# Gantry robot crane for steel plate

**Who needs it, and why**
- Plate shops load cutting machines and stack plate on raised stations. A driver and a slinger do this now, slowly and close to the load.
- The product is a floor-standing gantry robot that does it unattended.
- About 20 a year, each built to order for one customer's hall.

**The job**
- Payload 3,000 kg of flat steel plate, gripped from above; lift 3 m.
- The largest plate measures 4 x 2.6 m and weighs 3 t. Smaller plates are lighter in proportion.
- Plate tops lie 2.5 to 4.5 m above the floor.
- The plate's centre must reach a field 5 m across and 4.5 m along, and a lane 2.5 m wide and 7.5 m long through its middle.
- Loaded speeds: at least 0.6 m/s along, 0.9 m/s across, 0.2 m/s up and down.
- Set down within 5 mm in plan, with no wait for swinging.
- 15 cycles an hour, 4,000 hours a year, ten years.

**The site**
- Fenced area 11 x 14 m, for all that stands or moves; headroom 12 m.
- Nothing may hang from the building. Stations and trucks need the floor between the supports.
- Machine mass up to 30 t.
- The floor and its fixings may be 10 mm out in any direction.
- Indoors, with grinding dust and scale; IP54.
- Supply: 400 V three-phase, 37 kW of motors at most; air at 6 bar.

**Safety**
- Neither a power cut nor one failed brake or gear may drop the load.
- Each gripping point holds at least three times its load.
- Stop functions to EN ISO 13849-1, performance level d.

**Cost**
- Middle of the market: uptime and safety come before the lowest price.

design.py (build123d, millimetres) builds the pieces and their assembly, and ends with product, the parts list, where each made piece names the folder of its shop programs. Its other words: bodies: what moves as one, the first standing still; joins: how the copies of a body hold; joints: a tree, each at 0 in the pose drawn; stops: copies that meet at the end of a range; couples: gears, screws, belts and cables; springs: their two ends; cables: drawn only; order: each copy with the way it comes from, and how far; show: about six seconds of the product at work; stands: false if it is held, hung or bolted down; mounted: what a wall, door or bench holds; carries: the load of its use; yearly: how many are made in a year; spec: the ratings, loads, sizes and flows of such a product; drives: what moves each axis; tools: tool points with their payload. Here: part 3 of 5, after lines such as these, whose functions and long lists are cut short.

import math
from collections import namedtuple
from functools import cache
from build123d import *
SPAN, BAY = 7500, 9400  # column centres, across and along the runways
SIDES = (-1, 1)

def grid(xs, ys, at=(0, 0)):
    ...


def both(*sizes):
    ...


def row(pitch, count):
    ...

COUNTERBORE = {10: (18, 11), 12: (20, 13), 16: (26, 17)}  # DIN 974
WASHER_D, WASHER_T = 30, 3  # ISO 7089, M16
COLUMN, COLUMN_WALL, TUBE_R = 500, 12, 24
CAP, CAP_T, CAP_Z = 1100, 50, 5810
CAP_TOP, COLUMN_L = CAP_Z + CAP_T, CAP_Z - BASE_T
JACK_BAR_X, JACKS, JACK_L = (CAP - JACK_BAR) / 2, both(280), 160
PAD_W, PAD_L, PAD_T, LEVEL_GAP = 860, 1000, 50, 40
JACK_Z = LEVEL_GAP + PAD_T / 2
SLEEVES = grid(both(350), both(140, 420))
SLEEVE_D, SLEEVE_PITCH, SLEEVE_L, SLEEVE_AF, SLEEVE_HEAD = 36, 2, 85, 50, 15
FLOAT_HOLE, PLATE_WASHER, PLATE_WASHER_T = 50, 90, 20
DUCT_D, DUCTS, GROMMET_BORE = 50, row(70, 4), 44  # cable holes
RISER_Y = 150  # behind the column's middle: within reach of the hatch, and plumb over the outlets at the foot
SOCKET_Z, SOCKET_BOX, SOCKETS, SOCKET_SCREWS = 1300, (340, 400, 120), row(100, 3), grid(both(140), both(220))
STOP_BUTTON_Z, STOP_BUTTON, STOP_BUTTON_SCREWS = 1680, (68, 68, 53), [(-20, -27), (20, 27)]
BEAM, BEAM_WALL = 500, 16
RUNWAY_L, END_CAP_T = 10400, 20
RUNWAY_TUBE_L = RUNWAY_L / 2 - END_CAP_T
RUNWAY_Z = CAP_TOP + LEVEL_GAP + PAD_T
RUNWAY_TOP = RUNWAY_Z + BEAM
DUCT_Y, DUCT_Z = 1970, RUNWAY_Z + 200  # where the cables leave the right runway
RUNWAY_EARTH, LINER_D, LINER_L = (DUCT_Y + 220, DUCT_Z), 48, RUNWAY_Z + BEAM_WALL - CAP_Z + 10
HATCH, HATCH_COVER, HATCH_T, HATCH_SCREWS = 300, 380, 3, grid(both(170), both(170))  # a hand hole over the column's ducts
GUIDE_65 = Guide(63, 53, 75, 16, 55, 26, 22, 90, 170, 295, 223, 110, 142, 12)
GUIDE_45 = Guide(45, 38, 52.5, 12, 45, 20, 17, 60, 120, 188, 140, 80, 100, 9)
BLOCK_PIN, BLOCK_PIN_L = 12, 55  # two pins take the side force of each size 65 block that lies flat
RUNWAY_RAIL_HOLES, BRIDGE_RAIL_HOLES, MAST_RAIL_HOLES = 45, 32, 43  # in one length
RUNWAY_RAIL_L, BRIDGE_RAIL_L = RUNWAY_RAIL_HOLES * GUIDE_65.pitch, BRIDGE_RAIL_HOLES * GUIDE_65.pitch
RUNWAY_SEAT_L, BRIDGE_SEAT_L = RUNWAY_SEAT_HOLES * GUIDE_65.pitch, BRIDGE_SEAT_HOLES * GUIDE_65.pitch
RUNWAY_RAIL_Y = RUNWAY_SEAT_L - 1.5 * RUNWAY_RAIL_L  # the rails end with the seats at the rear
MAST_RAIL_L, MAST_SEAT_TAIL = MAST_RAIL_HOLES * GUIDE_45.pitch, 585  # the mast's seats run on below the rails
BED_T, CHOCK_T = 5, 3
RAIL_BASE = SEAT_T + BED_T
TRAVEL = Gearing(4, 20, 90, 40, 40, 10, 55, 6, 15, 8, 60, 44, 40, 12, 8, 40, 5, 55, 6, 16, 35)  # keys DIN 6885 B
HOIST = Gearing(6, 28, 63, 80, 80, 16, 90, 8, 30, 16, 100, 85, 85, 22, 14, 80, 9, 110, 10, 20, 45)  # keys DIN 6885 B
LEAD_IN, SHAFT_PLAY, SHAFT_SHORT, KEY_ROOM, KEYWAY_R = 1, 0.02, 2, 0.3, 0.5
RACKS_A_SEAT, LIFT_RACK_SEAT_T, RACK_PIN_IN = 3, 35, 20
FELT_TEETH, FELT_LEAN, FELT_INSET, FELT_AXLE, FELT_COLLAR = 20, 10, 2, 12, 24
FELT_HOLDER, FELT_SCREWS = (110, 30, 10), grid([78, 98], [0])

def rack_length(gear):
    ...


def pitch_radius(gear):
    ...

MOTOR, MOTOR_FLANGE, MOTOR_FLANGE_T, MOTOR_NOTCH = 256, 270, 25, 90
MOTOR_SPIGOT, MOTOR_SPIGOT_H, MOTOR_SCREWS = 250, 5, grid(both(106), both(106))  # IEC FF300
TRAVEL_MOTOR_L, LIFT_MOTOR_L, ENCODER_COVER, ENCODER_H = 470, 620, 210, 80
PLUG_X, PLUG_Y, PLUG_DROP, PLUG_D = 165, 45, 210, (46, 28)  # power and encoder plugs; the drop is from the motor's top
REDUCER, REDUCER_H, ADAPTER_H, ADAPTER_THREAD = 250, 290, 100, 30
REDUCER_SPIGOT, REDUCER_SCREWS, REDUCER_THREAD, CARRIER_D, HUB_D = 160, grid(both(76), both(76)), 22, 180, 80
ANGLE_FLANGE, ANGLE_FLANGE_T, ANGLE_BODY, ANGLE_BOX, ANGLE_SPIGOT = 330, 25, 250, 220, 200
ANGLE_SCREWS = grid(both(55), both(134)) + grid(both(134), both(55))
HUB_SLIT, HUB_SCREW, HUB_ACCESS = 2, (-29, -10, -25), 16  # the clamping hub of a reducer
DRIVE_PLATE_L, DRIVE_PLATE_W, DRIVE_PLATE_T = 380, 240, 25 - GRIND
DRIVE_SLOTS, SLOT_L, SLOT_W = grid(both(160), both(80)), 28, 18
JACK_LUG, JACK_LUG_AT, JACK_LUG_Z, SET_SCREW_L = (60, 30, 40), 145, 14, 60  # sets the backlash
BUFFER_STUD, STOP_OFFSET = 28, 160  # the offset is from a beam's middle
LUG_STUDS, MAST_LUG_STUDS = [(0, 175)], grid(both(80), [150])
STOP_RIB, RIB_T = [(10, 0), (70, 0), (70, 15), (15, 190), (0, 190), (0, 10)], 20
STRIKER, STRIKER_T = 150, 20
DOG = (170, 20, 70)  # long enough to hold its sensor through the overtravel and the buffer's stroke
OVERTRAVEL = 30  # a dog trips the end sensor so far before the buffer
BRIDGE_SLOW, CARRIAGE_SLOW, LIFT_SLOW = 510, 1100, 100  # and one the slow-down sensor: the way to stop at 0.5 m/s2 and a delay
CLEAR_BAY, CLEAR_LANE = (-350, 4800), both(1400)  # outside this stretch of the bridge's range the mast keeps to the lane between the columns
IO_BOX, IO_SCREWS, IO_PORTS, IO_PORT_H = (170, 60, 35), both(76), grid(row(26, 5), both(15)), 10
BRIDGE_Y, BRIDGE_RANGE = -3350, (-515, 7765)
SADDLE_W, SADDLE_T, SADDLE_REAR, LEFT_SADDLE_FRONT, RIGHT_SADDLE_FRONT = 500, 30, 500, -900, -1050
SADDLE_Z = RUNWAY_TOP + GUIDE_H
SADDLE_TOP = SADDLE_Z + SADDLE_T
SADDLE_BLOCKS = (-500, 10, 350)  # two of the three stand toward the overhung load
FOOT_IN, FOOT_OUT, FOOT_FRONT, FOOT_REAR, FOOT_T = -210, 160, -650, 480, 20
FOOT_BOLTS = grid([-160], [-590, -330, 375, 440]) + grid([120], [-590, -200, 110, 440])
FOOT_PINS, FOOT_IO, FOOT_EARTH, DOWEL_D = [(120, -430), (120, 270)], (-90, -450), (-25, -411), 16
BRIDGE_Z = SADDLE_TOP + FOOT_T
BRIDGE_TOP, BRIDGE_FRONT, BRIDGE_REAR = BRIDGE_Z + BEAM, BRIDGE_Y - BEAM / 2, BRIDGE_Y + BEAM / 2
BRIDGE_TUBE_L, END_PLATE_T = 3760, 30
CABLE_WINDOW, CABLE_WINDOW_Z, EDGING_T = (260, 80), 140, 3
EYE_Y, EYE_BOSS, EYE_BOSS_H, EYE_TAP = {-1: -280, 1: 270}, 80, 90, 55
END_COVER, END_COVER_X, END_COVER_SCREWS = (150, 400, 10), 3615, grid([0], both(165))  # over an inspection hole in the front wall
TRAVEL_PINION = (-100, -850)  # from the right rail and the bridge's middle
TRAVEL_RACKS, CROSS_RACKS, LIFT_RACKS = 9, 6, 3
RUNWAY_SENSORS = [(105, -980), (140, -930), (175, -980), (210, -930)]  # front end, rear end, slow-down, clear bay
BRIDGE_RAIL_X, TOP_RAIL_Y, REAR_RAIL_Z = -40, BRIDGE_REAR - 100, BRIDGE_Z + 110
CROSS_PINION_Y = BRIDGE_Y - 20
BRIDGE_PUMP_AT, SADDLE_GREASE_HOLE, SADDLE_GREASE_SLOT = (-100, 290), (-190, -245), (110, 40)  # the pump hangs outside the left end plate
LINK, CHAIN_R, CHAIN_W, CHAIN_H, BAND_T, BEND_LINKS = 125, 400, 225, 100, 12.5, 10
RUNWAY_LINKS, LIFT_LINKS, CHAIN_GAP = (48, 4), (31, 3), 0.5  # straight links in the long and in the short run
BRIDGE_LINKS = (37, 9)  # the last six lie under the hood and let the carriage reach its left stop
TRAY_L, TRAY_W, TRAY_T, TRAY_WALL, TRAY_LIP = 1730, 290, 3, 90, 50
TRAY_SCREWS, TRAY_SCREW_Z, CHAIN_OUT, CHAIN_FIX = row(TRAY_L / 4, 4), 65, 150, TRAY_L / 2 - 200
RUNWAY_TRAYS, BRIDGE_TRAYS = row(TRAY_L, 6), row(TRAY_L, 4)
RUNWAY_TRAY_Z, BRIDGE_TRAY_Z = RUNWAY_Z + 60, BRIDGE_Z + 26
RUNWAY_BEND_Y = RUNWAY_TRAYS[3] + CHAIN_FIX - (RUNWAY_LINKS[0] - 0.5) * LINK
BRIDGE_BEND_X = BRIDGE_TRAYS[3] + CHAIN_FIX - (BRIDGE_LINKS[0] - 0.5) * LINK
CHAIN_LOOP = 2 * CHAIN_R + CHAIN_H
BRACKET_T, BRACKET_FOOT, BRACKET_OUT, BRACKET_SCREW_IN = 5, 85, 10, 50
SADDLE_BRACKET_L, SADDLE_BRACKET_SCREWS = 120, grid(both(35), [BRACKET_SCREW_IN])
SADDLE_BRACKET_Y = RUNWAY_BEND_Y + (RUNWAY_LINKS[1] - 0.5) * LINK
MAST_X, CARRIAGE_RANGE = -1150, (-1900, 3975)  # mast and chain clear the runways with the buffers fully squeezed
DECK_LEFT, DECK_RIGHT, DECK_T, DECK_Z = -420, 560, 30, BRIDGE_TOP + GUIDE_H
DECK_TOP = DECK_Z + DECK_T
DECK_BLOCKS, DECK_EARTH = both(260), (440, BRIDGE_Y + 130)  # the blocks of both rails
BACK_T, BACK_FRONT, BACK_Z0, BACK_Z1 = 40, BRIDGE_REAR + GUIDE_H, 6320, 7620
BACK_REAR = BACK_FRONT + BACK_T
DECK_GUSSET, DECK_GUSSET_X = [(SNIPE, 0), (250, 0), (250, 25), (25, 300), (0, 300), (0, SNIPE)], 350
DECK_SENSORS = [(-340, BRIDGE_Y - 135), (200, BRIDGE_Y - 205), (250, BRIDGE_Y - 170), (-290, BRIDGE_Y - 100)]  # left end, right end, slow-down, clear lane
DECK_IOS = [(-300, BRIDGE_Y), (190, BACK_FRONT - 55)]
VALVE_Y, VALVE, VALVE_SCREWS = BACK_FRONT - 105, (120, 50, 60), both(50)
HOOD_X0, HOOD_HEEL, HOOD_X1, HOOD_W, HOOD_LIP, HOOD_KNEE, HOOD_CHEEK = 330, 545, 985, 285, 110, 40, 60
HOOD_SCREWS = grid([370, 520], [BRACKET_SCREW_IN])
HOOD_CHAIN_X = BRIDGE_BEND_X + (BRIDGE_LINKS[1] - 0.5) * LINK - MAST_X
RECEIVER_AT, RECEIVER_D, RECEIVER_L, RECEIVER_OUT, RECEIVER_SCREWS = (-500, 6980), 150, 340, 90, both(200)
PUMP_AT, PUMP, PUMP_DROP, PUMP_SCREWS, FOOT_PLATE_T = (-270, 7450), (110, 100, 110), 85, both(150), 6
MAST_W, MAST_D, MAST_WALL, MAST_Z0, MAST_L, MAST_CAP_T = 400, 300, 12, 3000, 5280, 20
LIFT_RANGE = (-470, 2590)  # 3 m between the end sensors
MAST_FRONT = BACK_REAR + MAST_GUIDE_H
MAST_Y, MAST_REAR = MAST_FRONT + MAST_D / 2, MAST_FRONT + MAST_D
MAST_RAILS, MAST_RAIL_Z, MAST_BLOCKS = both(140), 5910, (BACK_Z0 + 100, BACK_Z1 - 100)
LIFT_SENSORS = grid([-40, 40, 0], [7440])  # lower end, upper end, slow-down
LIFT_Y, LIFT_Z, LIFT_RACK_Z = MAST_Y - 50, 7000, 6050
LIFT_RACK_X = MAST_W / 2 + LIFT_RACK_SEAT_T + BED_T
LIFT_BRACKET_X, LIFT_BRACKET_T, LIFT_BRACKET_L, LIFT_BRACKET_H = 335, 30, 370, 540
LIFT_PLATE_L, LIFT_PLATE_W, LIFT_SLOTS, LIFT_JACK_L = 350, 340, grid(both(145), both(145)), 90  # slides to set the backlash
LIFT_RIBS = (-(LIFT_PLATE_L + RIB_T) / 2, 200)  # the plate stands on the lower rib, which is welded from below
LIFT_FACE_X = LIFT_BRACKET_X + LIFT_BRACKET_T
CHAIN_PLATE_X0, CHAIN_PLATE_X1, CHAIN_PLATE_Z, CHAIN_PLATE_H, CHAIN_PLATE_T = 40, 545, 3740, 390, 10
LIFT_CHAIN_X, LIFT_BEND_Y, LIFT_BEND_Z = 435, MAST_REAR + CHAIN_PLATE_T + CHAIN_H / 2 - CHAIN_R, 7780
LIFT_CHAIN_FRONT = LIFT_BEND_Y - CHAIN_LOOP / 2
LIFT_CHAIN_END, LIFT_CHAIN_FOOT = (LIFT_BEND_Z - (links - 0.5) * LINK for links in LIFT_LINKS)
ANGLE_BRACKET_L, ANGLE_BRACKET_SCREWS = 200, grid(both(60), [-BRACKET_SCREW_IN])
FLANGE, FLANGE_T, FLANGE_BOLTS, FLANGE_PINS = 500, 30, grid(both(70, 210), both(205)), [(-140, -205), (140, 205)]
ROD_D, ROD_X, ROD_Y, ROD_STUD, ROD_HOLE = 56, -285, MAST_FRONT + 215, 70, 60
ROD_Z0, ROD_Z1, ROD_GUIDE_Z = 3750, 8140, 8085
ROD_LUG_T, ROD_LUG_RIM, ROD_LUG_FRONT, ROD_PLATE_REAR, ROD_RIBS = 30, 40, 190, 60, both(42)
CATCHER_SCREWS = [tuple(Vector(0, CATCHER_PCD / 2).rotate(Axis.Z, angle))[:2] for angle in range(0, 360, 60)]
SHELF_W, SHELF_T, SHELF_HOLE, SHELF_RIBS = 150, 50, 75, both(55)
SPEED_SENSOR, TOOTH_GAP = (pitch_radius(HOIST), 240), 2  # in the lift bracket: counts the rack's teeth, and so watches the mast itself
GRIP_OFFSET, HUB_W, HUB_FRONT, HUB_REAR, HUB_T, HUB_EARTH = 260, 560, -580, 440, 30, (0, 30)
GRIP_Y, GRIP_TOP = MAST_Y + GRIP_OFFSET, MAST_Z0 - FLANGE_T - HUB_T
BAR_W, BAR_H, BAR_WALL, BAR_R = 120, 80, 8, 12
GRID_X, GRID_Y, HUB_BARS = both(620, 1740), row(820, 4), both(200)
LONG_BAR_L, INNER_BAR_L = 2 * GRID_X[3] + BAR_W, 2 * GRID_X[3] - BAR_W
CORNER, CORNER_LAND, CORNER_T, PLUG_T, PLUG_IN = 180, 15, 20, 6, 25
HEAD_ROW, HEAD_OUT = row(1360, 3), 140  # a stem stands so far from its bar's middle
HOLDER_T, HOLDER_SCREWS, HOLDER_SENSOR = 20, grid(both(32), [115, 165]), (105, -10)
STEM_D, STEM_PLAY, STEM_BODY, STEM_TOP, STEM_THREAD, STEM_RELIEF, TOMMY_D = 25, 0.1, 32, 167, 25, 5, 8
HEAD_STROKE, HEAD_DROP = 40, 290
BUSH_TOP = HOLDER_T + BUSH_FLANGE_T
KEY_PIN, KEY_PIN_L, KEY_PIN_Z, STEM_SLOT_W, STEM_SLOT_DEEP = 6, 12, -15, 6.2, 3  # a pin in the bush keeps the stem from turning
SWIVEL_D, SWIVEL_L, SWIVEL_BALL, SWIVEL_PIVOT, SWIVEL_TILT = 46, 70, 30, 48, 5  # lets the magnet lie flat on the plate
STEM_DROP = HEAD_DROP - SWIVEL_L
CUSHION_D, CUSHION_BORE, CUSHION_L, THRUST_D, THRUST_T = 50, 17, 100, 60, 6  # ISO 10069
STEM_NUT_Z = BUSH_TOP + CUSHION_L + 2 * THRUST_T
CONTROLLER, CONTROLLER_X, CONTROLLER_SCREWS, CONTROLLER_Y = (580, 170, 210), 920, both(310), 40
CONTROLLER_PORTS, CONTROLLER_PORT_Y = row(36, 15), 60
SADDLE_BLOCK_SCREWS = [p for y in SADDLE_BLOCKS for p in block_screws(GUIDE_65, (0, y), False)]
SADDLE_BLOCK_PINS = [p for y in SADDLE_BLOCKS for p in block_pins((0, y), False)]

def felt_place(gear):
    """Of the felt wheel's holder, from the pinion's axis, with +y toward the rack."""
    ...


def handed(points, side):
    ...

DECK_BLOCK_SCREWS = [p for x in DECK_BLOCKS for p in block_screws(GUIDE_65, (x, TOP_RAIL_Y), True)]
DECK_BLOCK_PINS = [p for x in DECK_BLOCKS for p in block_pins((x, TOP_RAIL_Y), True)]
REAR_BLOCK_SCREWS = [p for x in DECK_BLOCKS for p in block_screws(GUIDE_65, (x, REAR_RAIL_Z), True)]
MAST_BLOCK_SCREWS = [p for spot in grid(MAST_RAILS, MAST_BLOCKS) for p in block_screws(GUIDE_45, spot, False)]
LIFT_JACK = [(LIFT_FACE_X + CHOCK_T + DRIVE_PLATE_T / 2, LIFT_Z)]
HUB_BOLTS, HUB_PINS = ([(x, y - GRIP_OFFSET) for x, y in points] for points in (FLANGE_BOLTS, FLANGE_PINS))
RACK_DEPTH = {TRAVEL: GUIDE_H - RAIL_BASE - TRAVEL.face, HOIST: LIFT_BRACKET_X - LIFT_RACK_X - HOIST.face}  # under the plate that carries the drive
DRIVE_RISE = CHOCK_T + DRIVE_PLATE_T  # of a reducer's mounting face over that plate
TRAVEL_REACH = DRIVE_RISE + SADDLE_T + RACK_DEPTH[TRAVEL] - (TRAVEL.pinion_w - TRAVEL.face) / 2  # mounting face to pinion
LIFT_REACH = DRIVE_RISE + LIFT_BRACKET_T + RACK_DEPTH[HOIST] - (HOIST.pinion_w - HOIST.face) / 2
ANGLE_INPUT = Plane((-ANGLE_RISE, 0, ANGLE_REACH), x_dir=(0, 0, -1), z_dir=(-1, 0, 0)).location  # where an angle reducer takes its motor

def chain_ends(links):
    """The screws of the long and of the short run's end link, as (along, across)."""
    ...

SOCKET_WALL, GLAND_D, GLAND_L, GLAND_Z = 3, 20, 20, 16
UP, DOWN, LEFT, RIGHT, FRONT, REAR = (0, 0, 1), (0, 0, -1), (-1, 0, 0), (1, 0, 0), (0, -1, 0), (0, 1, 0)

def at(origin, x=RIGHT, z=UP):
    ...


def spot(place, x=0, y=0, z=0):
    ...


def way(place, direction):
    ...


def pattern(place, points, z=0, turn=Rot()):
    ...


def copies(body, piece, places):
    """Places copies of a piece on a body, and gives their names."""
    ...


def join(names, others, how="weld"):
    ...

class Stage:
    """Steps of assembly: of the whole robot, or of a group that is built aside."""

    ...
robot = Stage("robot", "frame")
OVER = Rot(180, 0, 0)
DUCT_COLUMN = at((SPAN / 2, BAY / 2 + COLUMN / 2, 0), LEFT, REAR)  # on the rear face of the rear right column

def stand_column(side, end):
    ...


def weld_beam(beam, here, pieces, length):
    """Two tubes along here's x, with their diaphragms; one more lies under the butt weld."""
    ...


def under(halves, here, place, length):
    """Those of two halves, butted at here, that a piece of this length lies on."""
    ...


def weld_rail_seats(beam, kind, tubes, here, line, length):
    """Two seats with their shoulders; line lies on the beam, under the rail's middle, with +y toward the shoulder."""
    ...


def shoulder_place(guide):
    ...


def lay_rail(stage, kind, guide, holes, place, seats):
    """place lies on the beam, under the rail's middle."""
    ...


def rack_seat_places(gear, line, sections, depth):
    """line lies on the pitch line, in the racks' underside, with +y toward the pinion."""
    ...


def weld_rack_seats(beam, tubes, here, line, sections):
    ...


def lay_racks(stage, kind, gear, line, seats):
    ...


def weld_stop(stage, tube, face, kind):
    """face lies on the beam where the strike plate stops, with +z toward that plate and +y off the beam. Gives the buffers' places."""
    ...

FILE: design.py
def dog_spots(sensors, limits, slow, zone=()):
    """Where an axis's sensors, as (along, track), meet their dogs: one each for the end sensors, two for the slow-down sensor, and the marks of a zone."""
    ends = [(sensor, end, limit, OVERTRAVEL) for sensor, end, limit in zip(sensors, SIDES, limits)]
    ends += [(sensors[2], end, limit, slow) for end, limit in zip(SIDES, limits)]
    ends += [(sensors[-1], 0, mark, 0) for mark in zone]
    return [(along + limit + end * (DOG[0] / 2 - before), track) for (along, track), end, limit, before in ends]


def hang_trays(stage, wall, trays):
    for x in trays:
        stage.fit("Chain tray", [wall * Pos(x)], way(wall, FRONT), 600)
        stage.screw("Tray screw", [wall * at((x + screw, -TRAY_T, TRAY_SCREW_Z), z=FRONT) for screw in TRAY_SCREWS])


RUNWAY_RACK_LINE = at((SPAN / 2 + TRAVEL_PINION[0] - pitch_radius(TRAVEL), 0, RUNWAY_TOP + RAIL_BASE), FRONT)
RUNWAY_WALL = at((SPAN / 2 + BEAM / 2, 0, RUNWAY_TRAY_Z), REAR)
SADDLES = {side: Pos(side * SPAN / 2, BRIDGE_Y, SADDLE_Z) for side in SIDES}
BUFFERS, STRIKERS, RACKS, FELTS = {}, {}, {}, {}
SADDLE_NIPPLES, BUFFER_HEIGHT = (REAR, FRONT, FRONT), LUG_STUDS[0][1]


def lay_runway(side):
    x = side * SPAN / 2
    here = at((x, 0, RUNWAY_Z + BEAM / 2), REAR)
    rail_line = at((x, 0, RUNWAY_TOP), (0, -side, 0))
    runway = Stage("left runway" if side < 0 else "right runway", "frame")
    tubes = weld_beam(runway, here, ["Left runway tube"] * 2 if side < 0 else ["Front runway tube", "Rear runway tube"], RUNWAY_TUBE_L)
    for end, tube in zip(SIDES, tubes):
        runway.fit("Hatch end cap" if side == end == 1 else "Runway end cap", [here * at((end * RUNWAY_TUBE_L, 0, 0), REAR, (end, 0, 0))], (0, end, 0), weld=[tube])
        runway.fit("Runway pad", [Pos(x, end * BAY / 2, RUNWAY_Z - PAD_T)], DOWN, weld=[tube])
    rail_seats = weld_rail_seats(runway, "Runway", tubes, here, rail_line, RUNWAY_SEAT_L)
    stop_x, edges = x + side * STOP_OFFSET, (BRIDGE_Y + (LEFT_SADDLE_FRONT if side < 0 else RIGHT_SADDLE_FRONT), BRIDGE_Y + SADDLE_REAR)
    # Both saddles meet their buffers together
    stops = {end: weld_stop(runway, tube, at((stop_x, edge + end * STRIKER_T + limit, RUNWAY_TOP), (end, 0, 0), (0, -end, 0)), "Runway")
             for end, tube, edge, limit in zip(SIDES, tubes, edges, BRIDGE_RANGE)}
    if side > 0:
        seats = weld_rack_seats(runway, tubes, here, RUNWAY_RACK_LINE, TRAVEL_RACKS)
        for y, track in dog_spots([(BRIDGE_Y + y, track) for track, y in RUNWAY_SENSORS], BRIDGE_RANGE, BRIDGE_SLOW, CLEAR_BAY):
            runway.fit("Sensor dog", [at((x + track, y, RUNWAY_TOP), REAR)], weld=[tubes[y > 0]])
        RACKS["bridge"] = lay_racks(runway, "Travel", TRAVEL, RUNWAY_RACK_LINE, seats)
    for along in row(RUNWAY_RAIL_L, 3):
        place = Pos(0, RUNWAY_RAIL_Y + along) * rail_line
        lay_rail(runway, "Runway", GUIDE_65, RUNWAY_RAIL_HOLES, place, under(rail_seats, rail_line, place, RUNWAY_RAIL_L))
    bolts = lambda z, turn=Rot(): [place for end in SIDES for place in pattern(Pos(x, end * BAY / 2), SLEEVES, z, turn)]
    runway.screw("Levelling sleeve", bolts(CAP_TOP + PLATE_WASHER_T))
    robot.fit("Plate washer", bolts(CAP_TOP))
    robot.take(runway)
    robot.screw("Runway bolt", bolts(CAP_TOP + PLATE_WASHER_T + SLEEVE_L + SLEEVE_HEAD), travel=250)
    robot.screw("Plate washer", bolts(CAP_Z, OVER))
    robot.screw("Runway nut", bolts(CAP_Z - PLATE_WASHER_T, OVER))
    for s in SIDES:
        for piece, out in (("Jack nut", CAP / 2), ("Jack screw", PAD_W / 2 + JACK_L)):
            robot.screw(piece, [at((x + s * out, end * BAY / 2 + y, CAP_TOP + JACK_Z), REAR, (s, 0, 0)) for end in SIDES for y in JACKS])
    for y, nipple in zip(SADDLE_BLOCKS[::-1], SADDLE_NIPPLES[::-1]):
        robot.fit("Size 65 block", [at((x, BRIDGE_Y + y, RUNWAY_TOP + RAIL_BASE), nipple)], FRONT, RUNWAY_L / 2 + BRIDGE_Y + y + 300, body="bridge")
    for end, places in stops.items():
        BUFFERS["bridge", end] = robot.screw("Runway buffer", places)[0]
    end_truck = Stage(f"{runway.name} saddle", "bridge")
    saddle_plate = end_truck.fit("Left saddle" if side < 0 else "Right saddle", [SADDLES[side]])
    for end, edge in zip(SIDES, edges):
        STRIKERS["bridge", end] = end_truck.fit("Strike plate", [at((stop_x, edge, RUNWAY_TOP + BUFFER_HEIGHT), z=(0, end, 0))], (0, end, 0), weld=saddle_plate)[0]
    if side > 0:
        end_truck.fit("Jack lug", [TRAVEL_DRIVE * Pos(0, -JACK_LUG_AT, -DRIVE_RISE)], weld=saddle_plate)
        prepare_drive(end_truck, "bridge", "Drive chock", saddle_plate, SADDLE_T)
    end_truck.pour("Size 65 chock", pattern(SADDLES[side], grid([0], SADDLE_BLOCKS), -CHOCK_T, Rot(0, 0, 90)), saddle_plate)
    join(end_truck.screw("Foot dowel", pattern(SADDLES[side], handed(FOOT_PINS, side), 4)), saddle_plate, "press")
    robot.take(end_truck)
    robot.screw("Block screw", pattern(SADDLES[side], SADDLE_BLOCK_SCREWS, SADDLE_T), "bridge")
    join(robot.screw("Block pin", pattern(SADDLES[side], SADDLE_BLOCK_PINS, SADDLE_T - BLOCK_PIN_L), "bridge"), saddle_plate, "press")


# A drive's own frame: z along the pinion's axis toward the reducer, +y toward the rack
TRAVEL_DRIVE = SADDLES[1] * at((*TRAVEL_PINION, SADDLE_T + DRIVE_RISE), REAR)
CROSS_DRIVE = Pos(MAST_X, CROSS_PINION_Y, DECK_TOP + DRIVE_RISE)
LIFT_DRIVE = at((MAST_X + LIFT_FACE_X + DRIVE_RISE, LIFT_Y, LIFT_Z), DOWN, RIGHT)
INPUTS = {"bridge": TRAVEL_DRIVE * Pos(0, 0, REDUCER_H), "carriage": CROSS_DRIVE * Pos(0, 0, REDUCER_H), "lift": LIFT_DRIVE * ANGLE_INPUT}
MOTORS = INPUTS | {"bridge": INPUTS["bridge"] * Rot(0, 0, 90)}  # its plugs face the span
BRIDGE_RACK_LINE = at((BRIDGE_RAIL_X, CROSS_PINION_Y + pitch_radius(TRAVEL), BRIDGE_TOP + RAIL_BASE), LEFT)
MAST_RACK_LINE = at((MAST_X + LIFT_RACK_X, LIFT_Y + pitch_radius(HOIST), LIFT_RACK_Z), UP, RIGHT)
BRIDGE_WALL = Pos(0, BRIDGE_FRONT, BRIDGE_TRAY_Z)
DECK = Pos(MAST_X, 0, DECK_TOP)  # the deck's top
BACK = at((MAST_X, BACK_FRONT, 0), RIGHT, FRONT)  # the back plate's front
ROD = Pos(MAST_X + ROD_X, ROD_Y)
GRIPPER = Pos(MAST_X, GRIP_Y, GRIP_TOP)
# axis: kind of gearing, its sizes, drive, rack line, rack sections
MESHES = {"bridge": ("Travel", TRAVEL, TRAVEL_DRIVE, RUNWAY_RACK_LINE, TRAVEL_RACKS),
          "carriage": ("Travel", TRAVEL, CROSS_DRIVE, BRIDGE_RACK_LINE, CROSS_RACKS),
          "lift": ("Lift", HOIST, LIFT_DRIVE, MAST_RACK_LINE, LIFT_RACKS)}


def mesh_angle(axis):
    """How far a pinion is turned for one of its teeth to stand in a gap of the rack."""
    _, gear, drive, line, sections = MESHES[axis]
    along = (line.inverse() * drive).position.X + sections * rack_length(gear) / 2
    return 90 - math.degrees(along % (gear.module * math.pi) / pitch_radius(gear))

def prepare_drive(stage, axis, chock_piece, carrier, thickness):
    """A drive's chock on the plate that carries it, and its felt wheel under that plate."""
    kind, gear, drive, *_ = MESHES[axis]
    stage.pour(chock_piece, [drive * Pos(0, 0, -DRIVE_RISE)], carrier)
    holder = drive * Pos(0, 0, -DRIVE_RISE - thickness) * felt_place(gear)
    wheel = holder * Pos(0, 0, FELT_INSET - RACK_DEPTH[gear] - gear.face) * Rot(0, 0, 180 + (180 - (mesh_angle(axis) + FELT_LEAN) * gear.teeth) / FELT_TEETH)
    unit = stage.put(copies(stage.body, f"{kind} felt holder", [holder]) + copies(f"{axis} felt", f"{kind} felt wheel", [wheel]), way(drive, DOWN), 150)
    stage.screw("Felt holder screw", pattern(holder, FELT_SCREWS, -FELT_HOLDER[2], OVER))
    FELTS[axis] = {"holder": holder, "wheel": unit[1]}


def set_bridge():
    here = Pos(0, BRIDGE_Y, BRIDGE_Z + BEAM / 2)
    lines = [Pos(BRIDGE_RAIL_X, TOP_RAIL_Y, BRIDGE_TOP), at((BRIDGE_RAIL_X, BRIDGE_REAR, REAR_RAIL_Z), RIGHT, REAR)]
    eyes = {side: Pos(side * (BRIDGE_TUBE_L + END_PLATE_T + EYE_BOSS / 2), BRIDGE_Y + EYE_Y[side], BRIDGE_TOP) for side in SIDES}
    bridge = Stage("bridge", "bridge")
    tubes = weld_beam(bridge, here, ["Left bridge tube", "Right bridge tube"], BRIDGE_TUBE_L)
    for side, tube in zip(SIDES, tubes):
        inner = side * BRIDGE_TUBE_L - END_PLATE_T * (side < 0)
        end = bridge.fit("Left end plate" if side < 0 else "Right end plate", [at((inner, BRIDGE_Y, BRIDGE_Z), REAR, RIGHT)], (side, 0, 0), weld=[tube])
        foot = SADDLES[side] * (Pos(0, 0, SADDLE_T) if side > 0 else at((0, 0, SADDLE_T + FOOT_T), LEFT, DOWN))
        bridge.fit("Bridge foot", [foot], DOWN, weld=[tube, *end])
        bridge.fit("Eye boss", [eyes[side]], (side, 0, 0), weld=end)
    rail_seats = [weld_rail_seats(bridge, "Bridge", tubes, here, line, BRIDGE_SEAT_L) for line in lines]
    seats = weld_rack_seats(bridge, tubes, here, BRIDGE_RACK_LINE, CROSS_RACKS)
    stops = {side: [weld_stop(bridge, tube, at((MAST_X + edge + side * STRIKER_T + limit, BRIDGE_Y + y, BRIDGE_TOP), (0, -side, 0), (-side, 0, 0)), "Carriage")[0] for y in both(STOP_OFFSET)]
             for side, tube, edge, limit in zip(SIDES, tubes, (DECK_LEFT, DECK_RIGHT), CARRIAGE_RANGE)}
    for x, track in dog_spots([(MAST_X + x, y) for x, y in DECK_SENSORS], CARRIAGE_RANGE, CARRIAGE_SLOW, [x - MAST_X for x in CLEAR_LANE]):
        bridge.fit("Sensor dog", [Pos(x, track, BRIDGE_TOP)], weld=[tubes[x > 0]])
    RACKS["carriage"] = lay_racks(bridge, "Travel", TRAVEL, BRIDGE_RACK_LINE, seats)
    for line, flats in zip(lines, rail_seats):
        for place in pattern(line, grid(row(BRIDGE_RAIL_L, 3), [0])):
            if place.position.X > 0:  # the blocks go on at the joint, before the last rail
                for x, turn in zip(DECK_BLOCKS, (0, 180)):
                    along = MAST_X + x - BRIDGE_RAIL_X
                    slide = [BRIDGE_RAIL_L / 2 + GUIDE_65.block_l - along, 0, 0]
                    bridge.fit("Size 65 block", [line * Pos(along, 0, RAIL_BASE) * Rot(0, 0, turn)], body="carriage", path=[slide, [500 * v for v in way(line, UP)]])
            lay_rail(bridge, "Bridge", GUIDE_65, BRIDGE_RAIL_HOLES, place, under(flats, line, place, BRIDGE_RAIL_L))
    for side in SIDES:
        BUFFERS["carriage", side] = bridge.screw("Carriage buffer", stops[side])[0]
        cover = here * at((side * END_COVER_X, -BEAM / 2, 0), z=FRONT)
        bridge.fit("End cover", [cover], FRONT, 500)
        bridge.screw("Cover screw", pattern(cover, END_COVER_SCREWS, END_COVER[2]))
    bridge.screw("Eye bolt", list(eyes.values()))
    robot.take(bridge)
    robot.screw("Foot bolt", [place for side in SIDES for place in pattern(SADDLES[side], handed(FOOT_BOLTS, side), SADDLE_T + FOOT_T)], "bridge")


def set_carriage():
    carriage = Stage("carriage", "carriage")
    back = carriage.fit("Carriage back", [BACK * Pos(0, BACK_Z0, -BACK_T)])
    deck = carriage.fit("Carriage deck", [DECK * Pos(0, BRIDGE_Y, -DECK_T)], FRONT, weld=back)
    carriage.fit("Deck gusset", [DECK * at((x + RIB_T / 2, BACK_FRONT, 0), FRONT, LEFT) for x in both(DECK_GUSSET_X)], FRONT, 700, back + deck)
    bracket = carriage.fit("Lift bracket", [at((MAST_X + LIFT_BRACKET_X, LIFT_Y, LIFT_Z), REAR, RIGHT)], REAR, weld=back)
    carriage.fit("Lift bracket rib", [Pos(MAST_X + LIFT_FACE_X, BACK_REAR, LIFT_Z + z - RIB_T / 2) for z in LIFT_RIBS], RIGHT, 400, back + bracket)
    carriage.fit("Jack lug", [CROSS_DRIVE * Pos(0, -JACK_LUG_AT, -DRIVE_RISE)], weld=deck)
    shelf = carriage.fit("Catcher shelf", [ROD * Pos(0, 0, DECK_TOP - SHELF_T)], REAR, 500, back)
    carriage.fit("Shelf rib", [at((MAST_X + ROD_X + x + RIB_T / 2, BACK_REAR, DECK_TOP - SHELF_T), REAR, LEFT) for x in SHELF_RIBS], REAR, 500, back + shelf)
    for end, edge, z in zip(SIDES, (DECK_LEFT, DECK_RIGHT), (BACK_Z1, BACK_Z0)):
        places = [at((MAST_X + edge, BRIDGE_Y + y, BRIDGE_TOP + BUFFER_HEIGHT), REAR, (end, 0, 0)) for y in both(STOP_OFFSET)]
        STRIKERS["carriage", end] = carriage.fit("Strike plate", places, (end, 0, 0), weld=deck)[0]
        places = [at((MAST_X - end * x, MAST_FRONT - out, z), z=(0, 0, -end)) for x, out in MAST_LUG_STUDS]
        STRIKERS["lift", end] = carriage.fit("Strike plate", places, (0, 0, -end), weld=back)[0]
    carriage.pour("Size 65 chock", pattern(DECK, grid(DECK_BLOCKS, [TOP_RAIL_Y]), -DECK_T - CHOCK_T), deck)
    carriage.pour("Size 65 chock", pattern(BACK, grid(DECK_BLOCKS, [REAR_RAIL_Z])), back)
    carriage.pour("Size 45 chock", pattern(BACK, grid(MAST_RAILS, MAST_BLOCKS), -BACK_T - CHOCK_T, Rot(0, 0, 90)), back)
    prepare_drive(carriage, "carriage", "Drive chock", deck, DECK_T)
    prepare_drive(carriage, "lift", "Lift drive chock", bracket, LIFT_BRACKET_T)
    carriage.screw("Lift backlash nut", pattern(BACK, LIFT_JACK))
    carriage.screw("Lift backlash screw", pattern(BACK, LIFT_JACK, BACK_FRONT - LIFT_Y + LIFT_PLATE_W / 2 + LIFT_JACK_L))
    robot.take(carriage, path=[[0, 0, 120], [0, 150, 0], [0, 0, 1400]])
    robot.screw("Block screw", pattern(DECK, DECK_BLOCK_SCREWS), "carriage")
    join(robot.screw("Block pin", pattern(DECK, DECK_BLOCK_PINS, -BLOCK_PIN_L), "carriage"), deck, "press")
    robot.screw("Back screw", pattern(BACK, REAR_BLOCK_SCREWS, -BACK_T, OVER), "carriage", 100)


def set_mast():
    here = Pos(MAST_X, MAST_Y, MAST_Z0)
    front = at((MAST_X, MAST_FRONT, 0), UP, FRONT)  # x runs up the mast, y to the left
    mast = Stage("mast", "mast")
    flange = mast.fit("Mast flange", [here * Pos(0, 0, -FLANGE_T)])
    tube = mast.fit("Mast", [here], weld=flange)
    mast.fit("Mast cap", [here * Pos(0, 0, MAST_L)], weld=tube)
    lines = [front * Pos(MAST_RAIL_Z, y) * Rot(0, 0, 180 * (y > 0)) for y in MAST_RAILS]  # both shoulders lie inward
    rail_seats = mast.fit("Mast rail seat", pattern(front, grid([MAST_RAIL_Z - MAST_SEAT_TAIL / 2], MAST_RAILS)), FRONT, weld=tube)
    for line, flat in zip(lines, rail_seats):
        mast.fit("Mast shoulder", [line * shoulder_place(GUIDE_45)], FRONT, weld=[flat])
    seats = mast.fit("Lift rack seat", rack_seat_places(HOIST, MAST_RACK_LINE, LIFT_RACKS, LIFT_RACK_SEAT_T + BED_T), RIGHT, weld=tube)
    mast.fit("Chain plate", [at((MAST_X, MAST_REAR + CHAIN_PLATE_T, CHAIN_PLATE_Z), RIGHT, FRONT)], REAR, weld=tube)
    lug = mast.fit("Rod lug", [ROD * Pos(0, 0, ROD_Z0 - ROD_LUG_T)], LEFT, weld=tube)
    mast.fit("Rod lug rib", [at((MAST_X - MAST_W / 2, ROD_Y + y - RIB_T / 2, ROD_Z0), LEFT, REAR) for y in ROD_RIBS], LEFT, weld=tube + lug)
    mast.fit("Rod guide", [ROD * Pos(0, 0, ROD_GUIDE_Z)], LEFT, weld=tube)
    faces = {-1: at((MAST_X, MAST_FRONT, BACK_Z1 + STRIKER_T - LIFT_RANGE[0]), RIGHT, DOWN), 1: at((MAST_X, MAST_FRONT, BACK_Z0 - STRIKER_T - LIFT_RANGE[1]), LEFT, UP)}
    stops = {end: weld_stop(mast, tube[0], face, "Mast") for end, face in faces.items()}
    dogs = dog_spots([(-z, x) for x, z in LIFT_SENSORS], LIFT_RANGE, LIFT_SLOW)
    mast.fit("Sensor dog", [front * Pos(-z, -x) for z, x in dogs], FRONT, weld=tube)
    RACKS["lift"] = lay_racks(mast, "Lift", HOIST, MAST_RACK_LINE, seats)
    for y, line, flat in zip(MAST_RAILS, lines, rail_seats):  # the blocks go on at the joint, before the lower rail
        lay_rail(mast, "Mast", GUIDE_45, MAST_RAIL_HOLES, Pos(0, 0, MAST_RAIL_L / 2) * line, [flat])
        for z, turn in zip(MAST_BLOCKS[::-1], (180, 0)):
            mast.fit("Size 45 block", [front * Pos(z, y, RAIL_BASE) * Rot(0, 0, turn)], body="carriage", path=[[0, 0, MAST_RAIL_Z - z - GUIDE_45.block_l], [0, -300, 0]])
        lay_rail(mast, "Mast", GUIDE_45, MAST_RAIL_HOLES, Pos(0, 0, -MAST_RAIL_L / 2) * line, [flat])
    for end in SIDES:
        BUFFERS["lift", end] = mast.screw("Mast buffer", stops[end], travel=60)[0]
    robot.take(mast, REAR, 1500)
    robot.screw("Mast block screw", pattern(BACK, MAST_BLOCK_SCREWS), "carriage")
    robot.fit("Safety catcher", [ROD * Pos(0, 0, DECK_TOP)], REAR, body="carriage")
    robot.fit("Catcher rod", [ROD * Pos(0, 0, ROD_Z0)], UP, MAST_L, body="mast")
    robot.screw("Rod nut", [ROD * Pos(0, 0, ROD_Z0 - ROD_LUG_T) * OVER], "mast")  # set with thread locker
    robot.screw("Catcher screw", pattern(ROD, CATCHER_SCREWS, DECK_TOP - SHELF_T, OVER), "carriage")


GEARS = {}


def build_drive(stage, axis, name, reach):
    """Reducer with keys, pinion, end washer and screw, which is set with thread locker."""
    kind, gear, drive, *_ = MESHES[axis]
    turning, shaft = f"{axis} pinion", drive * Rot(0, 0, mesh_angle(axis))
    parts = [copies(stage.body, f"{name} reducer", [drive]), copies(turning, f"{name} reducer output", [shaft]), copies(f"{axis} rotor", f"{name} reducer input", [INPUTS[axis]])]
    stage.put(sum(parts, []), way(drive, UP))
    face, below = -reach - gear.pinion_w, way(drive, DOWN)
    stage.fit(f"{kind} key", [shaft * Rot(0, 0, turn) * Pos(gear.shaft / 2 - gear.key_deep, 0, face) for turn in (0, 180)], below, 150, body=turning)
    wheel = stage.fit(f"{kind} pinion", [shaft * Pos(0, 0, face)], below, 150, body=turning)
    stage.fit(f"{kind} washer", [shaft * Pos(0, 0, face - gear.washer_t)], below, 150, body=turning)
    stage.screw(f"{kind} end screw", [shaft * Pos(0, 0, face - gear.washer_t) * OVER], turning)
    GEARS[axis] = {"pinion": wheel[0], "case": parts[0][0], "output": parts[1][0], "input": parts[2][0]}


def fit_motor(axis, kind, body):
    motor = robot.put(copies(body, f"{kind} motor", [MOTORS[axis]]) + copies(f"{axis} rotor", f"{kind} motor rotor", [INPUTS[axis]]), UP, 800)
    robot.screw("Motor screw", pattern(MOTORS[axis], MOTOR_SCREWS, MOTOR_FLANGE_T), body)
    robot.screw("Hub screw", [INPUTS[axis] * at(HUB_SCREW, z=FRONT)], f"{axis} rotor")
    join([GEARS[axis]["input"]], motor[1:], "clamp")
    plug = robot.screw("Access plug", [INPUTS[axis] * at((HUB_SCREW[0], -MOTOR_FLANGE / 2, HUB_SCREW[2]), z=FRONT)], body)
    join(plug, [GEARS[axis]["case"]], "press")
    GEARS[axis]["motor"] = motor


def set_travel_drive(axis, name, drive):
    unit = Stage(f"{axis} drive", axis)
    unit.fit("Drive plate", [drive * OVER])
    build_drive(unit, axis, name, TRAVEL_REACH)
    unit.screw("Reducer screw", pattern(drive, REDUCER_SCREWS, COUNTERBORE[12][1] - DRIVE_PLATE_T, OVER))
    robot.take(unit, UP, 1500)
    robot.screw("Slot washer", pattern(drive, DRIVE_SLOTS), axis)
    robot.screw("Slot screw", pattern(drive, DRIVE_SLOTS, WASHER_T), axis)
    robot.screw("Backlash nut", [drive * at((0, -JACK_LUG_AT - JACK_LUG[1] / 2, JACK_LUG_Z - DRIVE_RISE), z=FRONT)], axis)
    robot.screw("Backlash screw", [drive * at((0, -DRIVE_PLATE_W / 2 - SET_SCREW_L, JACK_LUG_Z - DRIVE_RISE), z=FRONT)], axis)
    fit_motor(axis, "Travel", axis)


def set_lift_drive():
    unit = Stage("lift drive", "carriage")
    unit.fit("Lift drive plate", [LIFT_DRIVE * Pos(0, 0, -DRIVE_PLATE_T)])
    build_drive(unit, "lift", "Lift", LIFT_REACH)
    for place in pattern(LIFT_DRIVE, ANGLE_SCREWS, ANGLE_FLANGE_T):
        unit.screw("Lift reducer screw", [place], travel=100)
    robot.take(unit, RIGHT, 600)
    robot.screw("Slot washer", pattern(LIFT_DRIVE, LIFT_SLOTS), "carriage")
    robot.screw("Slot screw", pattern(LIFT_DRIVE, LIFT_SLOTS, WASHER_T), "carriage")
    fit_motor("lift", "Lift", "carriage")


# Each head's +y points to the bar that carries it: front row, middle row, rear row
HEADS = [GRIPPER * Pos(x, GRID_Y[0] + HEAD_OUT) * Rot(0, 0, 180) for x in HEAD_ROW]
HEADS += [GRIPPER * Pos(x - math.copysign(HEAD_OUT, x)) * Rot(0, 0, -math.copysign(90, x)) for x in GRID_X]
HEADS += [GRIPPER * Pos(x, GRID_Y[3] - HEAD_OUT) for x in HEAD_ROW]
CONTROLLER_AT, SWIVEL = GRIPPER * Pos(CONTROLLER_X, GRID_Y[3]), Pos(0, 0, -STEM_DROP - SWIVEL_PIVOT)


def weld_gripper_frame(frame):
    level = GRIPPER * Pos(0, 0, -BAR_H / 2)
    lengthwise = lambda x, y: level * Pos(x, y) * Rot(0, 0, -math.copysign(90, x))
    inner = frame.fit("Inner bar", pattern(level, grid([0], GRID_Y[1:3])))
    sides = frame.fit("Side bar", [lengthwise(x, 0) for x in GRID_X[::3]], weld=inner)
    outer = frame.fit("Long bar", [level * Pos(0, GRID_Y[0]) * Rot(0, 0, 180), level * Pos(0, GRID_Y[3])], weld=sides)
    rows = [outer[0], *inner, outer[1]]
    hub_bars = frame.fit("Short bar", [lengthwise(x, 0) for x in HUB_BARS], weld=inner)
    for bay in range(3):
        edges = GRID_Y[bay:bay + 2]
        short = frame.fit("Short bar", [lengthwise(x, sum(edges) / 2) for x in GRID_X[1:3]], weld=rows[bay:bay + 2])
        lines = [sides[0], *short, sides[1]]
        for window in (0, 2) if bay == 1 else (0, 1, 2):
            for turn, (i, j) in enumerate(((0, 0), (1, 0), (1, 1), (0, 1))):
                corner = Pos(GRID_X[window + i] + (0.5 - i) * BAR_W, edges[j] + (0.5 - j) * BAR_W, -CORNER_T / 2)
                frame.fit("Window corner", [level * corner * Rot(0, 0, 90 * turn)], weld=[lines[window + i], rows[bay + j]])
    hub = frame.fit("Hub plate", [GRIPPER], weld=inner + hub_bars)
    for side in SIDES:
        for bar, y in zip(outer, GRID_Y[::3]):
            join(frame.fit("Bar plug", [level * at((side * LONG_BAR_L / 2, y, 0), REAR, (side, 0, 0))], (side, 0, 0), 100), [bar], "press")
    join(frame.screw("Flange dowel", pattern(GRIPPER, HUB_PINS, 5)), hub, "press")


def hang_gripper():
    gripper = Stage("gripper", "mast")
    weld_gripper_frame(gripper)
    for number, here in enumerate(HEADS, 1):
        head, moving = Stage(f"head {number}", "mast"), f"head {number}"
        holder = head.fit("Head holder", [here])
        bush = head.fit("Guide bush", [here], UP, 150)
        join(bush, holder, "press")
        join(head.screw("Key pin", [here * at((STEM_D / 2 - STEM_SLOT_DEEP + LEAD_IN / 2, 0, KEY_PIN_Z), REAR, RIGHT)]), bush, "press")
        head.fit("Head stem", [here], DOWN, 200, body=moving)
        for piece, z in (("Thrust washer", BUSH_TOP), ("Load spring", BUSH_TOP + THRUST_T), ("Thrust washer", STEM_NUT_Z - THRUST_T), ("Stem nut", STEM_NUT_Z)):
            head.screw(piece, [here * Pos(0, 0, z)], moving)
        head.fit("Head spring", [here * Pos(0, 0, -STEM_DROP)], DOWN, 300, body=moving)
        head.put(copies(moving, "Swivel socket", [here * SWIVEL]) + copies(f"magnet {number}", "Swivel ball", [here * SWIVEL]), DOWN, 100)
        head.fit("Magnet", [here * Pos(0, 0, -HEAD_DROP)], DOWN, 100, body=f"magnet {number}")  # both threads are set with thread locker
        gripper.take(head, UP, 500)
    gripper.screw("Holder screw", [place for here in HEADS for place in pattern(here, HOLDER_SCREWS, HOLDER_T)])
    gripper.screw("Plate sensor", [here * Pos(*HOLDER_SENSOR, HOLDER_T) for here in HEADS[-3:]])
    gripper.fit("Magnet controller", [CONTROLLER_AT])
    gripper.screw("Box screw", pattern(CONTROLLER_AT, grid(CONTROLLER_SCREWS, [0]), FOOT_PLATE_T))
    robot.take(gripper, DOWN, 600)
    robot.screw("Flange bolt", pattern(GRIPPER, HUB_BOLTS, HUB_T + FLANGE_T), "mast")


RUNWAY_CHAIN = RUNWAY_WALL * at((RUNWAY_BEND_Y, -CHAIN_OUT, TRAY_T + CHAIN_LOOP / 2), z=FRONT)
BRIDGE_CHAIN = BRIDGE_WALL * at((BRIDGE_BEND_X, -CHAIN_OUT, TRAY_T + CHAIN_LOOP / 2), z=FRONT)
LIFT_CHAIN = at((MAST_X + LIFT_CHAIN_X, LIFT_BEND_Y, LIFT_BEND_Z), DOWN, LEFT)
BRIDGE_IO = SADDLES[1] * at((*FOOT_IO, SADDLE_T + FOOT_T), REAR)
CARRIAGE_IO, LIFT_IO = pattern(DECK, DECK_IOS)
VALVE_AT = DECK * Pos(0, VALVE_Y)
RECEIVER, CARRIAGE_PUMP = at((MAST_X + RECEIVER_AT[0], BACK_REAR, RECEIVER_AT[1]), LEFT, REAR), BACK * Pos(*PUMP_AT)
BRIDGE_PUMP = at((-BRIDGE_TUBE_L - END_PLATE_T, BRIDGE_Y + BRIDGE_PUMP_AT[0], BRIDGE_Z + BRIDGE_PUMP_AT[1]), FRONT, LEFT)
SPEED_SENSOR_AT = at((MAST_X + LIFT_FACE_X, LIFT_Y, LIFT_Z), REAR, RIGHT) * Pos(*SPEED_SENSOR)
EARTHS = {"frame": at((SPAN / 2 + BEAM / 2, *RUNWAY_EARTH), REAR, RIGHT), "bridge": SADDLES[1] * Pos(*FOOT_EARTH, SADDLE_T + FOOT_T),
          "carriage": DECK * Pos(*DECK_EARTH), "mast": GRIPPER * Pos(*HUB_EARTH, HUB_T)}
SENSORS = {"bridge": pattern(SADDLES[1], RUNWAY_SENSORS, SADDLE_T), "carriage": pattern(DECK, DECK_SENSORS), "lift": pattern(BACK, LIFT_SENSORS)}


def chain_screws(chain, links, end, face, sheet):
    """The screws of the long (0) or short (1) run's end link, through a sheet on its -y or +y face."""
    y = SIDES[end] * CHAIN_R + face * (CHAIN_H / 2 + sheet)
    return [chain * at((x, y, z), z=(0, face, 0)) for x, z in chain_ends(links)[end]]


def fit_services():
    for axis in ("bridge", "carriage"):
        robot.screw("Limit sensor", SENSORS[axis], axis)
    robot.screw("Lift sensor", SENSORS["lift"], "carriage")
    robot.screw("Speed sensor", [SPEED_SENSOR_AT], "carriage", 100)
    round_strikers = [[0, 0, 100], [0, -80, 0], [0, 0, 1100]]
    for place, body, path in ((BRIDGE_IO, "bridge", None), (CARRIAGE_IO, "carriage", None), (LIFT_IO, "carriage", round_strikers)):
        robot.fit("IO box", [place], body=body, path=path)
        robot.fit("IO box screw", pattern(place, grid(IO_SCREWS, [0]), IO_BOX[2]), body=body, path=path)
    robot.fit("Clamp valve", [VALVE_AT], body="carriage", path=round_strikers)
    robot.screw("Valve screw", pattern(VALVE_AT, grid(VALVE_SCREWS, [0]), FOOT_PLATE_T), "carriage")
    for piece, place, screws, body in (("Air receiver", RECEIVER, RECEIVER_SCREWS, "carriage"), ("Grease pump", CARRIAGE_PUMP, PUMP_SCREWS, "carriage"), ("Grease pump", BRIDGE_PUMP, PUMP_SCREWS, "bridge")):
        robot.fit(piece, [place], way(place, UP), 200, body=body)
        robot.screw("Box screw", pattern(place, grid([0], screws), FOOT_PLATE_T), body)
    join(robot.screw("Runway grommet", [at((SPAN / 2 + BEAM / 2, DUCT_Y + y, DUCT_Z), REAR, RIGHT) for y in DUCTS]), ["Rear runway tube-1"], "snap")
    join(robot.screw("Column grommet", pattern(DUCT_COLUMN, grid(DUCTS, [SOCKET_Z]))), ["Cable column-1"], "snap")
    liners = pattern(Pos(SPAN / 2, BAY / 2), grid(DUCTS, [RISER_Y]), RUNWAY_Z + BEAM_WALL)
    join(robot.fit("Duct liner", liners, path=[[0, 0, BEAM / 2 + LINER_L / 3], [0, 800, 0]]), ["Rear runway tube-1"], "rests")
    hatch = at((SPAN / 2, RUNWAY_L / 2, RUNWAY_Z + BEAM / 2), LEFT, REAR)
    robot.fit("Hatch cover", [hatch], REAR)
    robot.screw("Tray screw", pattern(hatch, HATCH_SCREWS, HATCH_T))
    window = at((BRIDGE_TUBE_L, BRIDGE_FRONT - CHAIN_OUT, BRIDGE_Z + CABLE_WINDOW_Z), REAR, RIGHT)
    join(robot.screw("Window edging", [window], "bridge"), ["Right end plate-1"], "snap")
    for body, place in EARTHS.items():
        robot.screw("Earth terminal", [place], body)
    robot.fit("Connector box", [DUCT_COLUMN * Pos(0, SOCKET_Z)], REAR)
    robot.screw("Tray screw", pattern(DUCT_COLUMN * Pos(0, SOCKET_Z), SOCKET_SCREWS, SOCKET_WALL))
    button = DUCT_COLUMN * Pos(0, STOP_BUTTON_Z)
    robot.put(copies("frame", "Stop button box", [button]) + copies("frame", "Stop button head", [button * Pos(0, 0, STOP_BUTTON[2])]), REAR)
    robot.screw("Button screw", pattern(button, STOP_BUTTON_SCREWS, STOP_BUTTON[2]))


def lay_chain(name, place, run_on, loop_on, path):
    robot.put(copies(run_on, f"{name} chain run", [place]) + copies(loop_on, f"{name} chain loop", [place]), path=path)


def lay_chains():
    hang_trays(robot, RUNWAY_WALL, RUNWAY_TRAYS)
    lay_chain("Runway", RUNWAY_CHAIN, "frame", "bridge", [[0, 0, 100], [600, 0, 0]])
    robot.screw("Tray screw", chain_screws(RUNWAY_CHAIN, RUNWAY_LINKS, 0, -1, TRAY_T))
    bracket = at((SPAN / 2 + BEAM / 2, SADDLE_BRACKET_Y, SADDLE_TOP), REAR)
    robot.body = "bridge"
    robot.fit("Saddle bracket", [bracket], UP, 600)
    robot.screw("Bracket screw", pattern(bracket, SADDLE_BRACKET_SCREWS, BRACKET_T))
    robot.screw("Tray screw", chain_screws(RUNWAY_CHAIN, RUNWAY_LINKS, 1, 1, BRACKET_T))
    hang_trays(robot, BRIDGE_WALL, BRIDGE_TRAYS)
    lay_chain("Lift", LIFT_CHAIN, "mast", "carriage", [[0, 0, 5000]])
    robot.screw("Chain plate screw", chain_screws(LIFT_CHAIN, LIFT_LINKS, 0, 1, CHAIN_PLATE_T), "mast")
    robot.body = "carriage"
    bracket = DECK * Pos(LIFT_CHAIN_X, LIFT_CHAIN_FRONT)
    robot.fit("Lift chain bracket", [bracket], FRONT, 400)
    robot.screw("Bracket screw", pattern(bracket, ANGLE_BRACKET_SCREWS, BRACKET_T))
    robot.screw("Tray screw", chain_screws(LIFT_CHAIN, LIFT_LINKS, 1, 1, BRACKET_T))
    lay_chain("Bridge", BRIDGE_CHAIN, "bridge", "carriage", [[0, 0, 100], [0, -600, 0]])
    robot.screw("Tray screw", chain_screws(BRIDGE_CHAIN, BRIDGE_LINKS, 0, -1, TRAY_T), "bridge")
    hood = DECK * Pos(0, BRIDGE_FRONT)
    robot.fit("Chain hood", [hood], UP, 1200)
    robot.screw("Bracket screw", pattern(hood, HOOD_SCREWS, BRACKET_T))
    robot.screw("Tray screw", chain_screws(BRIDGE_CHAIN, BRIDGE_LINKS, 1, 1, BRACKET_T))


for side in SIDES:
    for end in SIDES:
        stand_column(side, end)
for side in SIDES:
    lay_runway(side)
set_bridge()
set_carriage()
set_mast()
set_lift_drive()
set_travel_drive("bridge", "Bridge", TRAVEL_DRIVE)
set_travel_drive("carriage", "Carriage", CROSS_DRIVE)
hang_gripper()
fit_services()
lay_chains()

# ---------------------------------------------------------------- cables and hoses
# Clips, ties and the separators in the chains are left out
cables = []
# Each lead has its plug at the moving end only. Its bare end is fed into the runway's side, drawn to the hatch with a rod,
# let down the column and hooked out into the connector box; the split grommets go on last
# name: diameter, place across the four ducts, lane in the chains
TRUNK = {"bridge encoder": (9, -114, -78), "bridge power": (15, -100, -62), "carriage encoder": (9, -44, -44),
         "carriage power": (15, -30, -26), "bus": (12, 23, 2), "air": (10, 35, 20),
         "magnets": (13, 47, 36), "lift power": (22, 98, 57), "lift encoder": (9, 117, 78), "earth": (8, None, -11)}
LEAD_D, MAGNET_LEAD_D, GREASE_D, GREASE_PITCH, BEND_RATIO = 5, 8, 6, 8, 3.4


def route(body, d, corners, frame=Pos()):
    """Straight from corner to corner, with each corner rounded."""
    points = [spot(frame, *corner) for corner in corners]
    ways = [(b - a).normalized() for a, b in zip(points, points[1:])]
    through = [(points[0], ways[0])]
    for corner, before, after in zip(points[1:], ways, ways[1:]):
        cut = BEND_RATIO * d * math.tan(math.radians(before.get_angle(after)) / 2)
        through += [(corner - before * cut, before), (corner + after * cut, after)]
    return [[body, [round(v, 1) for v in point], [round(v, 3) for v in heading]] for point, heading in through + [(points[-1], ways[-1])]]


def round_loop(body, chain, lane, turn=1):
    """Through a chain's bend, from its long run to its short one; with turn = -1 the other way."""
    stations = [chain * Rot(0, 0, -angle) for angle in range(0, 181, 45)][::turn]
    return [[body, [round(v, 1) for v in spot(place, 0, -CHAIN_R, lane)], list(way(place, (-turn, 0, 0)))] for place in stations]

def wire(d, *stretches, finish="black rubber"):
    cables.append({"d": d, "finish": finish, "through": sum(stretches, [])})


def plug(axis, side):
    """The mouth of a motor's power (-1) or encoder (1) plug."""
    return spot(MOTORS[axis], PLUG_X, side * PLUG_Y, (LIFT_MOTOR_L if axis == "lift" else TRAVEL_MOTOR_L) - PLUG_DROP)


def port(box, number):
    return spot(box, *IO_PORTS[number], IO_BOX[2] + IO_PORT_H)


def level(point, z):
    return point.X, point.Y, z


CHAIN_X, CHAIN_Y = RUNWAY_CHAIN.position.X, BRIDGE_CHAIN.position.Y
RUNWAY_LOW, RUNWAY_HIGH = (RUNWAY_CHAIN.position.Z + z for z in both(CHAIN_R))
BRIDGE_LOW, BRIDGE_HIGH = (BRIDGE_CHAIN.position.Z + z for z in both(CHAIN_R))
WINDOW_Z, DECK_RUN, DECK_LOW = BRIDGE_Z + CABLE_WINDOW_Z, DECK_TOP + 120, DECK_TOP + 62
RUNWAY_MOUTH = RUNWAY_BEND_Y + RUNWAY_LINKS[0] * LINK + CHAIN_H
LIFT_ENTRY_Y, MAST_RUN_Y, OVER_FLANGE = LIFT_BEND_Y - CHAIN_R, LIFT_BEND_Y + CHAIN_R - GRIP_Y, HUB_T + FLANGE_T + 35


def up_to_bridge(name, *onward):
    """From the connector box up the column and along the runway, and on through its chain."""
    _, duct, lane = TRUNK[name]
    x, riser, out = SPAN / 2 + duct, BAY / 2 + RISER_Y, CHAIN_X + lane
    fixed = [(x, BAY / 2 + COLUMN / 2 + SOCKET_BOX[2] - SOCKET_WALL, SOCKET_Z), (x, riser, SOCKET_Z), (x, riser, DUCT_Z), (x, DUCT_Y + duct, DUCT_Z), (out, DUCT_Y + duct, DUCT_Z)]
    return along_runway(name, fixed, onward)


def along_runway(name, fixed, onward):
    """Through the runway chain and the window in the end plate; in the ducts all leads bend as the thickest does."""
    d, _, lane = TRUNK[name]
    out = CHAIN_X + lane
    fixed = fixed + [(out, RUNWAY_MOUTH + 30, RUNWAY_LOW), (out, RUNWAY_MOUTH - CHAIN_H, RUNWAY_LOW)]
    moving = [(out, SADDLE_BRACKET_Y, RUNWAY_HIGH), (out, CHAIN_Y + lane, RUNWAY_HIGH), (SPAN / 2 + 240, CHAIN_Y + lane, RUNWAY_HIGH), (SPAN / 2 + 100, CHAIN_Y + lane, WINDOW_Z)]
    return route("frame", TRUNK["lift power"][0], fixed) + round_loop("bridge", RUNWAY_CHAIN, lane) + route("bridge", d, moving + list(onward))


def into_bridge_chain(name):
    y, mouth = CHAIN_Y + TRUNK[name][2], BRIDGE_BEND_X + BRIDGE_LINKS[0] * LINK + CHAIN_H
    return [(mouth + 150, y, WINDOW_Z), (mouth + 30, y, BRIDGE_LOW), (mouth - CHAIN_H, y, BRIDGE_LOW)]


def across_to_carriage(name, y, z, *onward):
    """Through the bridge chain, then round the hood and back along the line at y and z."""
    d, _, lane = TRUNK[name]
    turn = MAST_X + HOOD_X1 + 220 - 1.5 * lane
    corners = [(MAST_X + HOOD_CHAIN_X, CHAIN_Y + lane, BRIDGE_HIGH), (turn, CHAIN_Y + lane, BRIDGE_HIGH), (turn, y, z)]
    return round_loop("carriage", BRIDGE_CHAIN, -lane) + route("carriage", d, corners + list(onward))


def trunk(name, y, z, *onward):
    return up_to_bridge(name, *into_bridge_chain(name)) + across_to_carriage(name, y, z, *onward)


def controller_port(number):
    return Vector(CONTROLLER_X + CONTROLLER_PORTS[number], GRID_Y[3] + CONTROLLER_Y + CONTROLLER_PORT_Y, -IO_PORT_H)


def into_lift_chain(lane):
    return [(LIFT_CHAIN.position.X + lane, LIFT_ENTRY_Y, height) for height in (DECK_LOW, LIFT_CHAIN_FOOT)]


def down_the_mast(d, lane, *onward):
    """Through the lift chain and down behind the mast; the onward corners are measured from the gripper's middle."""
    bend = CHAIN_PLATE_Z - GRIP_TOP - 80 - lane
    corners = [(LIFT_CHAIN_X + lane, MAST_RUN_Y, LIFT_CHAIN_END - GRIP_TOP), (LIFT_CHAIN_X + lane, MAST_RUN_Y, bend), (lane, MAST_RUN_Y, bend), (lane, MAST_RUN_Y, OVER_FLANGE)]
    return round_loop("carriage", LIFT_CHAIN, -lane, -1) + route("mast", d, corners + list(onward), GRIPPER)


def down_to_gripper(d, lane, number):
    """On along the gripper's bars to a port of the controller."""
    x, y, low, end = GRID_X[2] - 55 + lane, GRID_Y[2] - lane, -85 - 20 * number, controller_port(number)
    return down_the_mast(d, lane, (lane, MAST_RUN_Y + 150, OVER_FLANGE), (lane, MAST_RUN_Y + 300, HUB_T + d), (lane, y, HUB_T + d), (HUB_W / 2 + 40, y, HUB_T + d),
                         (HUB_W / 2 + 140, y, d), (x, y, d), (x, end.Y, d), (x, end.Y, low), level(end, low), end)


def wire_motors():
    for name, side, z in (("bridge power", -1, WINDOW_Z + 10), ("bridge encoder", 1, WINDOW_Z - 30)):
        end, y = plug("bridge", side), CHAIN_Y + TRUNK[name][2]
        wire(TRUNK[name][0], up_to_bridge(name, (end.X + 110, y, WINDOW_Z), (end.X, y, z), level(end, z), end))
    end, z = plug("carriage", -1), BRIDGE_HIGH - 80
    wire(TRUNK["carriage power"][0], trunk("carriage power", end.Y, z, level(end, z), end))
    y, end, z = end.Y - 25, plug("carriage", 1), z + 30
    wire(TRUNK["carriage encoder"][0], trunk("carriage encoder", y, z, (end.X + 75, y, z), (end.X + 75, end.Y, z), level(end, z), end))
    for name, side, z in (("lift power", -1, BRIDGE_HIGH - 70), ("lift encoder", 1, BRIDGE_HIGH)):
        end, y = plug("lift", side), BACK_FRONT - 140
        wire(TRUNK[name][0], trunk(name, y, z, (end.X, y, z), level(end, z), end))


def wire_bus_and_magnets():
    d, front, behind = TRUNK["bus"][0], BRIDGE_FRONT + 75, BACK_FRONT - 185
    first, second = port(BRIDGE_IO, 8), port(BRIDGE_IO, 9)
    wire(d, up_to_bridge("bus", level(first, WINDOW_Z), first))
    end, start = port(CARRIAGE_IO, 8), port(CARRIAGE_IO, 9)
    wire(d, route("bridge", d, [second, level(second, WINDOW_Z), *into_bridge_chain("bus")]), across_to_carriage("bus", front, DECK_RUN, (end.X, front, DECK_RUN), level(end, DECK_RUN), end))
    end = port(LIFT_IO, 8)
    wire(d, route("carriage", d, [start, level(start, DECK_RUN), (start.X, behind, DECK_RUN), (end.X, behind, DECK_RUN), level(end, DECK_RUN), end]))
    start, over = port(LIFT_IO, 9), DECK_RUN + 2 * d
    corners = [start, level(start, over), (start.X, behind, over), (start.X, LIFT_ENTRY_Y, DECK_LOW), *into_lift_chain(-12)]
    wire(d, route("carriage", d, corners), down_to_gripper(d, -12, 1))
    d = TRUNK["magnets"][0]
    wire(d, trunk("magnets", LIFT_ENTRY_Y, DECK_LOW, *into_lift_chain(12)), down_to_gripper(d, 12, 0))
